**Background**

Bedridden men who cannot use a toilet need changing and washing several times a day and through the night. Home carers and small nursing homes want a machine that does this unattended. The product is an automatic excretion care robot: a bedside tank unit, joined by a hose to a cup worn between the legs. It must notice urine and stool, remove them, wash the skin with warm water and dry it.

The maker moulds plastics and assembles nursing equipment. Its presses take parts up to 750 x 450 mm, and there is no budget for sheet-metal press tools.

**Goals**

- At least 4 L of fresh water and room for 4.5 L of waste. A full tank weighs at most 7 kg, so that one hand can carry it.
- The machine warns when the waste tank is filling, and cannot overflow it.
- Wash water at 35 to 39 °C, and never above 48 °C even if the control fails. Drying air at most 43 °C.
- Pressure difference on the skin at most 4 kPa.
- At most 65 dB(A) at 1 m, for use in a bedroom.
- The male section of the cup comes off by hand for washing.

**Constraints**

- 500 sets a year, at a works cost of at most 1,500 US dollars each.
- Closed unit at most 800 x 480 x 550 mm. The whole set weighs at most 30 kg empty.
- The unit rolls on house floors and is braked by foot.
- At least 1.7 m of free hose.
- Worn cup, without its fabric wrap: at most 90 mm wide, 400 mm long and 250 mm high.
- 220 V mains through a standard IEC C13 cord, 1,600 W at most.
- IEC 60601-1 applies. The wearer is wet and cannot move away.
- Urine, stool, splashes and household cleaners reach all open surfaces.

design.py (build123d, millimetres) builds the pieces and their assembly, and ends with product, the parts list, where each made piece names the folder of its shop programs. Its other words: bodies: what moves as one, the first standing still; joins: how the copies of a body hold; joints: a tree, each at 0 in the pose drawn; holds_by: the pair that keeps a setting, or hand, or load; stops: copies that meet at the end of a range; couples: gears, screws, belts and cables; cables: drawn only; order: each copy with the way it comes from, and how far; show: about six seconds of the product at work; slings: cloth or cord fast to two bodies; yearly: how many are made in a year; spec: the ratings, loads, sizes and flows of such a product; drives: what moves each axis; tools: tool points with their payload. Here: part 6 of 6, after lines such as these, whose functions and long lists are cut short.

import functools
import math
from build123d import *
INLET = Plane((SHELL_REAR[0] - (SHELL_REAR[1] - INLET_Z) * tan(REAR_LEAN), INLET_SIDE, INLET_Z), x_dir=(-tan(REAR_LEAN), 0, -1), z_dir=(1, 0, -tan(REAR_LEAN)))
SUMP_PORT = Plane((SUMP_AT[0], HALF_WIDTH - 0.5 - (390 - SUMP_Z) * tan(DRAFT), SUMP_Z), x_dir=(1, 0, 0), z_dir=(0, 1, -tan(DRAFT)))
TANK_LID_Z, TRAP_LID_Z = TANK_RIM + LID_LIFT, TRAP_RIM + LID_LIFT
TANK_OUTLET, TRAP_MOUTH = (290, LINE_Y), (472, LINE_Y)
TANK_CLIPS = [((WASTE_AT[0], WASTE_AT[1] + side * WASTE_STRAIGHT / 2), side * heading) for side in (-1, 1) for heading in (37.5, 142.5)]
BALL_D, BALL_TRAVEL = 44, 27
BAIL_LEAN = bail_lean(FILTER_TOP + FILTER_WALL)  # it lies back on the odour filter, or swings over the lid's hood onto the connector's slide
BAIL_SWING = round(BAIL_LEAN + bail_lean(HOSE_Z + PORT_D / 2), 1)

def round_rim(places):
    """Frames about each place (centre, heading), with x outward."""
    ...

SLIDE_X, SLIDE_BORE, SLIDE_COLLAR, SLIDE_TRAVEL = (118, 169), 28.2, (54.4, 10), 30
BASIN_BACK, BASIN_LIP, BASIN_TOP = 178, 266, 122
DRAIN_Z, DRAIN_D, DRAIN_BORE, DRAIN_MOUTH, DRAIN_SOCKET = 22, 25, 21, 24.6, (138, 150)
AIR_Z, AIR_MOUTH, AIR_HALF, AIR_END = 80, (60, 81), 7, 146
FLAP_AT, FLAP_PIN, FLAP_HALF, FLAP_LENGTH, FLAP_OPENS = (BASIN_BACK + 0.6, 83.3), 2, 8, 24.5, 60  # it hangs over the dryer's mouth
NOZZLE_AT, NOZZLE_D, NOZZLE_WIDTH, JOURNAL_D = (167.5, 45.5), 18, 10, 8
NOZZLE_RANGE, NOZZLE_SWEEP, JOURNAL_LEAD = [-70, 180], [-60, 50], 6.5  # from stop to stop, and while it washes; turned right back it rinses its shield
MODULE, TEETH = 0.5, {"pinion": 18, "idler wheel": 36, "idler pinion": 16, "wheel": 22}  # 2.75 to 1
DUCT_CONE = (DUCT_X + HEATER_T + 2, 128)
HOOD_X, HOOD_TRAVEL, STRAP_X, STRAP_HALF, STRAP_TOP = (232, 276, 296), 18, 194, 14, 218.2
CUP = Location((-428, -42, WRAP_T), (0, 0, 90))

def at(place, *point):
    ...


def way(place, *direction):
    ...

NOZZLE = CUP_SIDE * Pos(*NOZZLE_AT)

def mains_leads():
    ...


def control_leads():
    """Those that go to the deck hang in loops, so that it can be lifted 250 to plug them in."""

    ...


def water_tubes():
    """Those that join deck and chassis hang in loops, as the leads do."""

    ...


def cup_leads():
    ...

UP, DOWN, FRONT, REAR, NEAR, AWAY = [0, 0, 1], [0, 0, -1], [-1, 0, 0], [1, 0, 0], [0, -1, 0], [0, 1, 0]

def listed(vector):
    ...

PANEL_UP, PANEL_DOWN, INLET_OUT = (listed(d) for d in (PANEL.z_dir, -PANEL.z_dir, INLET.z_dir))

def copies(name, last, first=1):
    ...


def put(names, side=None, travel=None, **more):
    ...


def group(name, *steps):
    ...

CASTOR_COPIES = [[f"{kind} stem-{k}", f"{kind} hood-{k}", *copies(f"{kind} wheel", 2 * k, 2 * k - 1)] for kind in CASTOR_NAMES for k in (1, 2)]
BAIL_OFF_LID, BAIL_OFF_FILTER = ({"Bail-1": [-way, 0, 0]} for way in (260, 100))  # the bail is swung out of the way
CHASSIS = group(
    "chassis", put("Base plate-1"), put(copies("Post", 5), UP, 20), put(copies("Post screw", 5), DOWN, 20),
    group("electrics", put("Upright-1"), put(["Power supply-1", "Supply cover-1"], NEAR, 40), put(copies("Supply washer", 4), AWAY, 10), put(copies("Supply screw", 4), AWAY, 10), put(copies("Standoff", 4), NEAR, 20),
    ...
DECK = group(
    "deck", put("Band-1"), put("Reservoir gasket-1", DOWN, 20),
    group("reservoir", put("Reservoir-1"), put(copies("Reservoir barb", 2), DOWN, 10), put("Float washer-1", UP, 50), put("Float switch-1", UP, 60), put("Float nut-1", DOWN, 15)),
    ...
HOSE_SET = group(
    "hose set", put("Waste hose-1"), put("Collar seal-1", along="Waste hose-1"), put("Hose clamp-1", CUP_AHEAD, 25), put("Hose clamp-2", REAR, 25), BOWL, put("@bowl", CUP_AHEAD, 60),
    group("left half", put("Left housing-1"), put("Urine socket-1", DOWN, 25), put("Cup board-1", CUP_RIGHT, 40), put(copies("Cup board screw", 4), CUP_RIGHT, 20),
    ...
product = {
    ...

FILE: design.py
    "stops": [
        {"joint": "lid", "at": 0, "between": ["Lid-1", "Band-1"]}, {"joint": "air flap", "at": 0, "between": ["Air flap-1", "Left bowl-1"]},
        {"joint": "bail", "at": 0, "between": ["Bail-1", "Filter cover-1"]}, {"joint": "bail", "at": -BAIL_SWING, "between": ["Bail-1", "Connector slide-1"]},
        {"joint": "float", "at": 0, "between": ["Float ball-1", "Float cage-1"]}, {"joint": "float", "at": BALL_TRAVEL, "between": ["Float ball-1", "Tank seal-1"]},
        *[{"joint": "nozzle", "at": end, "between": ["Nozzle gear-1", "Gear case-1"]} for end in NOZZLE_RANGE],
        *[{"joint": "connector", "at": end, "between": ["Slide knob-1", "Connector top-1"]} for end in (-SLIDE_TRAVEL, 0)],
        *[{"joint": "hood", "at": end, "between": ["Hood-1", "Hood button-1"]} for end in (-HOOD_TRAVEL, 0)],
    ],
    "slings": [["Check strap-1", "frame", "lid"]],
    "couples": [
        {"follows": "idler", "drive": "nozzle", "ratio": -TEETH["wheel"] / TEETH["idler pinion"], "between": ["Idler-1", "Nozzle gear-1"]},
        {"follows": "nozzle motor", "drive": "idler", "ratio": -TEETH["idler wheel"] / TEETH["pinion"], "between": ["Motor pinion-1", "Idler-1"]},
    ],
    "drives": [
        {"joint": "nozzle", "by": ["Nozzle motor-1", "Nozzle motor shaft-1"], "rated": 0.075, "peak": 0.09, "speed": 33},
        {"joint": "dryer", "by": ["Fan-1", "Fan rotor-1"], "rated": 0.002, "peak": 0.004, "speed": 81000},
        {"joint": "suction", "by": ["Suction motor-1", "Suction rotor-1"], "rated": 0.15, "peak": 0.4, "speed": 120000},
        {"joint": "pump", "by": ["Pump-1", "Pump rotor-1"], "rated": 0.3, "peak": 0.6, "speed": 1800},
    ],
    "tools": [{"on": "Nozzle-1", "at": listed(at(NOZZLE, NOZZLE_D / 2, 0, 0)), "payload_kg": 0.02}],
    # 220 V: cord, inlet with a 10 A fuse in each pole and a two-pole switch, terminal block. From there the 12 V supply and the two-pole contactor; behind that, one solid-state
    #   relay each for the water heater and the suction motor (560 W). The 1600 W heater is held to 1540 W while it warms the water, which then circulates through the relief valve with the cup's valves
    #   shut; they open once the thermistor at its outlet reads 35 to 39 C. During the wash the suction runs too, and that thermistor burst-fires the heater, to 980 W at most, of
    #   which 0.8 L/min from 20 to 37 C takes 950: 1600 W in all, 8.1 A rms. Its flow switch lies in its relay's input.
    #   Earth goes to its own screw in the base plate, the supply, the heater and the motor.
    # 12 V, 12.5 A, floating: supply to main board. The stop key, or a break in the panel lead, clears a latch that only a new start pulse sets again. Its relay feeds
    #   the contactor's coil (0.16 A), the pump's bridge (1.3 A), the UV lamp (0.4 A), both relay inputs and, through a 5 A fuse, the cup (4.3 A on two pairs
    #   of the cup cable; the other cores are its serial line). The 43 C cut-out at the heater's outlet lies in that relay's coil: without the controller it stops heater and pump
    #   and shuts the cup's valves.
    # 5 V, 0.12 A, made on the main board: controller, load cell amplifier, vacuum sensor, float switch, thermistor, speaker and, by the panel lead, keys, lamps
    #   and display. The tank is weighed with the suction off. The blower works at 10.5 kPa and 16.6 L/s, at 11.6 kPa with a slug in the hose, and draws a stool in with up to the
    #   relief valve's 15. More than 14 kPa for 5 s on end (a shut ball, a blocked hose) stops pump and suction; less than 5 kPa (a hose or lid that is off) stops the pump.
    # Cup board, 12 V and its own 5 V: a MOSFET each for the nozzle motor's four coils (0.12 A), two valves (0.4 A), fan (0.45 A) and air heater (3.3 A), which is
    #   pulsed to hold 38 C at the duct's thermistor; inputs for two stool sensors and the electrodes of channel and floor. These are pulsed both ways through capacitors (45 uA an input at most,
    #   no direct current) and read by how well the liquid conducts: 0.48 V dry, 0.35 V in rinse water (30k a pair; 0.28 V with both of the floor's), 0.04 V in urine (1k). Under 0.15 V starts the cycle.
    "cables": mains_leads() + control_leads() + water_tubes() + cup_leads(),
    "order": [
        put("Shell-1"), put(["Speaker basket-1", "Speaker cone-1", "Speaker gasket-1"], UP, 400), CHASSIS, put("@chassis", UP, 400),
        put(["Mains inlet-1", "Mains rocker-1"], INLET_OUT, 50), put(copies("Inlet screw", 2), INLET_OUT, 20), put(copies("Inlet nut", 2), path=[listed(-40 * INLET.z_dir), [0, 0, 300]]),
        put("Inlet boot-1", path=[listed(-30 * INLET.z_dir), [0, 0, 300]]),
        *[step for k in range(1, 5) for step in (group(f"castor {k}", put(CASTOR_COPIES[k - 1]), put(f"Castor spacer-{k}", UP, 20)),
                                                 put(f"@castor {k}", DOWN, 90))],
        put(copies("Castor nut", 2), path=[[0, 0, 15], [-30, 0, 0], [0, 0, 330]]), put(copies("Castor nut", 4, 3), UP, 15),
        group("drain", put(["Drain port-1", "Drain plug-1"]), put("Drain clamp-2", listed(-SUMP_PORT.z_dir), 10)), put("@drain", listed(SUMP_PORT.z_dir), 30),
        put("Exhaust filter-1", DOWN, 70), put("Grille-1", DOWN, 20), put(copies("Grille screw", 4), DOWN, 20),
        DECK, put("@deck", UP, 300), put(copies("Deck screw", 5), UP, 20),
        HOSE_SET, put("@hose set", UP, 480), put(["Cup plug-1", "Cup plug ring-1", "Cup plug insert-1", "Cup plug contacts-1"], UP, 30),
        group("trap", put("Trap lid-1"), put("Port seal-2", UP, 15), put("Trap gasket-1", DOWN, 30), put("Trap-1", DOWN, 30)), put("@trap", UP, 240),
        group("waste tank", put("Waste tank-1"), put("Bail-1", UP, 70), put("Bail rivet-1", NEAR, 20), put("Bail rivet-2", AWAY, 20),
              group("tank lid", put("Tank lid-1"), put("Tank seal-1", UP, 20), put("Tank seal-2", FRONT, 20), put("Tank gasket-1", DOWN, 30),
                    group("float", put("Float cage-1"), put("Float ball-1", UP, 70)), put("@float", DOWN, 40), put(copies("Cage screw", 2), DOWN, 70)),
              put("@tank lid", UP, 100, aside=BAIL_OFF_LID), *[put(f"Lid clip-{k}", listed(way(place, 1, 0, 0)), 20) for k, place in enumerate(round_rim(TANK_CLIPS), 1)]),
        put("@waste tank", UP, 360, aside={name: [-SLIDE_TRAVEL, 0, 0] for name in ("Connector slide-1", "Slide knob-1")}),
        group("odour filter", put("Filter case-1"), put("Carbon-1", UP, 80), put("Demister-1", UP, 80), put("Filter cover-1", UP, 15)), put("@odour filter", UP, 150, aside=BAIL_OFF_FILTER),
        group("water tank", put("Water tank-1"), put("Tank neck-1", DOWN, 15), put("Tank handle-1", UP, 15), group("cap", put("Water cap-1"), put("Cap washer-1", UP, 30)), put("@cap", DOWN, 40)), put("@water tank", UP, 260),
        group("lid", put("Lid-1"), put("Hinge plate-1", NEAR, 30), put("Hinge plate-2", AWAY, 30), put(copies("Lug screw", 3), AWAY, 15), put(copies("Lug screw", 6, 4), NEAR, 15),
              put("Check strap-1", DOWN, 40), put("Check washer-2", DOWN, 10), put("Check screw-2", DOWN, 20)), put("@lid", UP, 200),
        *[put(name, path=[[0, 0, 20], [0, 19, 0], [0, 0, 200]], aside={part: [0, 0, 400] for part in ("Lid-1", "Check washer-2", "Check screw-2")}) for name in ("Check washer-1", "Check screw-1")],
        put(["Pivot-1", "Pivot shaft-1"], NEAR, 50), put(["Pivot-2", "Pivot shaft-2"], AWAY, 50), put(copies("Pivot screw", 2), REAR, 40), put("Hinge cap-1", NEAR, 30), put("Hinge cap-2", AWAY, 30),
        group("wrap", put("Wrap-1"), put(copies("Hook tab", 2) + copies("Loop strip", 2), UP, 10)), put("@wrap", DOWN, 20), put("Cord plug-1", INLET_OUT, 30), put("Mains plug-1", UP, 30),
    ],
    "show": [
        {"move": {"lid": 80}, "seconds": 1}, {"move": {"connector": -SLIDE_TRAVEL, "hood": -HOOD_TRAVEL, "bail": -round(BAIL_LEAN)}, "seconds": 0.5}, {"move": {"connector": 0, "hood": 0, "bail": 0}, "seconds": 0.5},
        {"move": {"nozzle": NOZZLE_SWEEP[0], "pump": 720, "suction": 1440, "lid": 0}, "seconds": 1.2},
        {"move": {"nozzle": NOZZLE_SWEEP[1], "pump": 1800, "suction": 2880}, "seconds": 1.4},
        {"move": {"nozzle": NOZZLE_RANGE[1], "pump": 2520, "suction": 3960}, "seconds": 0.8},
        {"move": {"nozzle": 0, "dryer": 2160, "air flap": FLAP_OPENS}, "seconds": 1},
    ],
    "spec": {
        "grams": 25800, "volts": 220, "watts": 1600, "hot": {"Water heater-1": 45, "Air heater-1": 120},
        "flows": [
            {"of": "water", "bar": 0.15, "in": listed(at(CUP, BASIN_BACK - 4, 0, DRAIN_Z)), "out": [*TANK_OUTLET, TANK_LID_Z], "bore": 20},  # by suction, from the cup to the waste tank's outlet
            {"of": "air", "bar": 0.001, "in": listed(at(CUP, DUCT_CONE[0] + 4, 0, AIR_Z)), "out": listed(at(CUP, BASIN_BACK - 4, 0, sum(AIR_MOUTH) / 2)), "bore": 12},  # from the heater to the bowl
        ],
    },
}
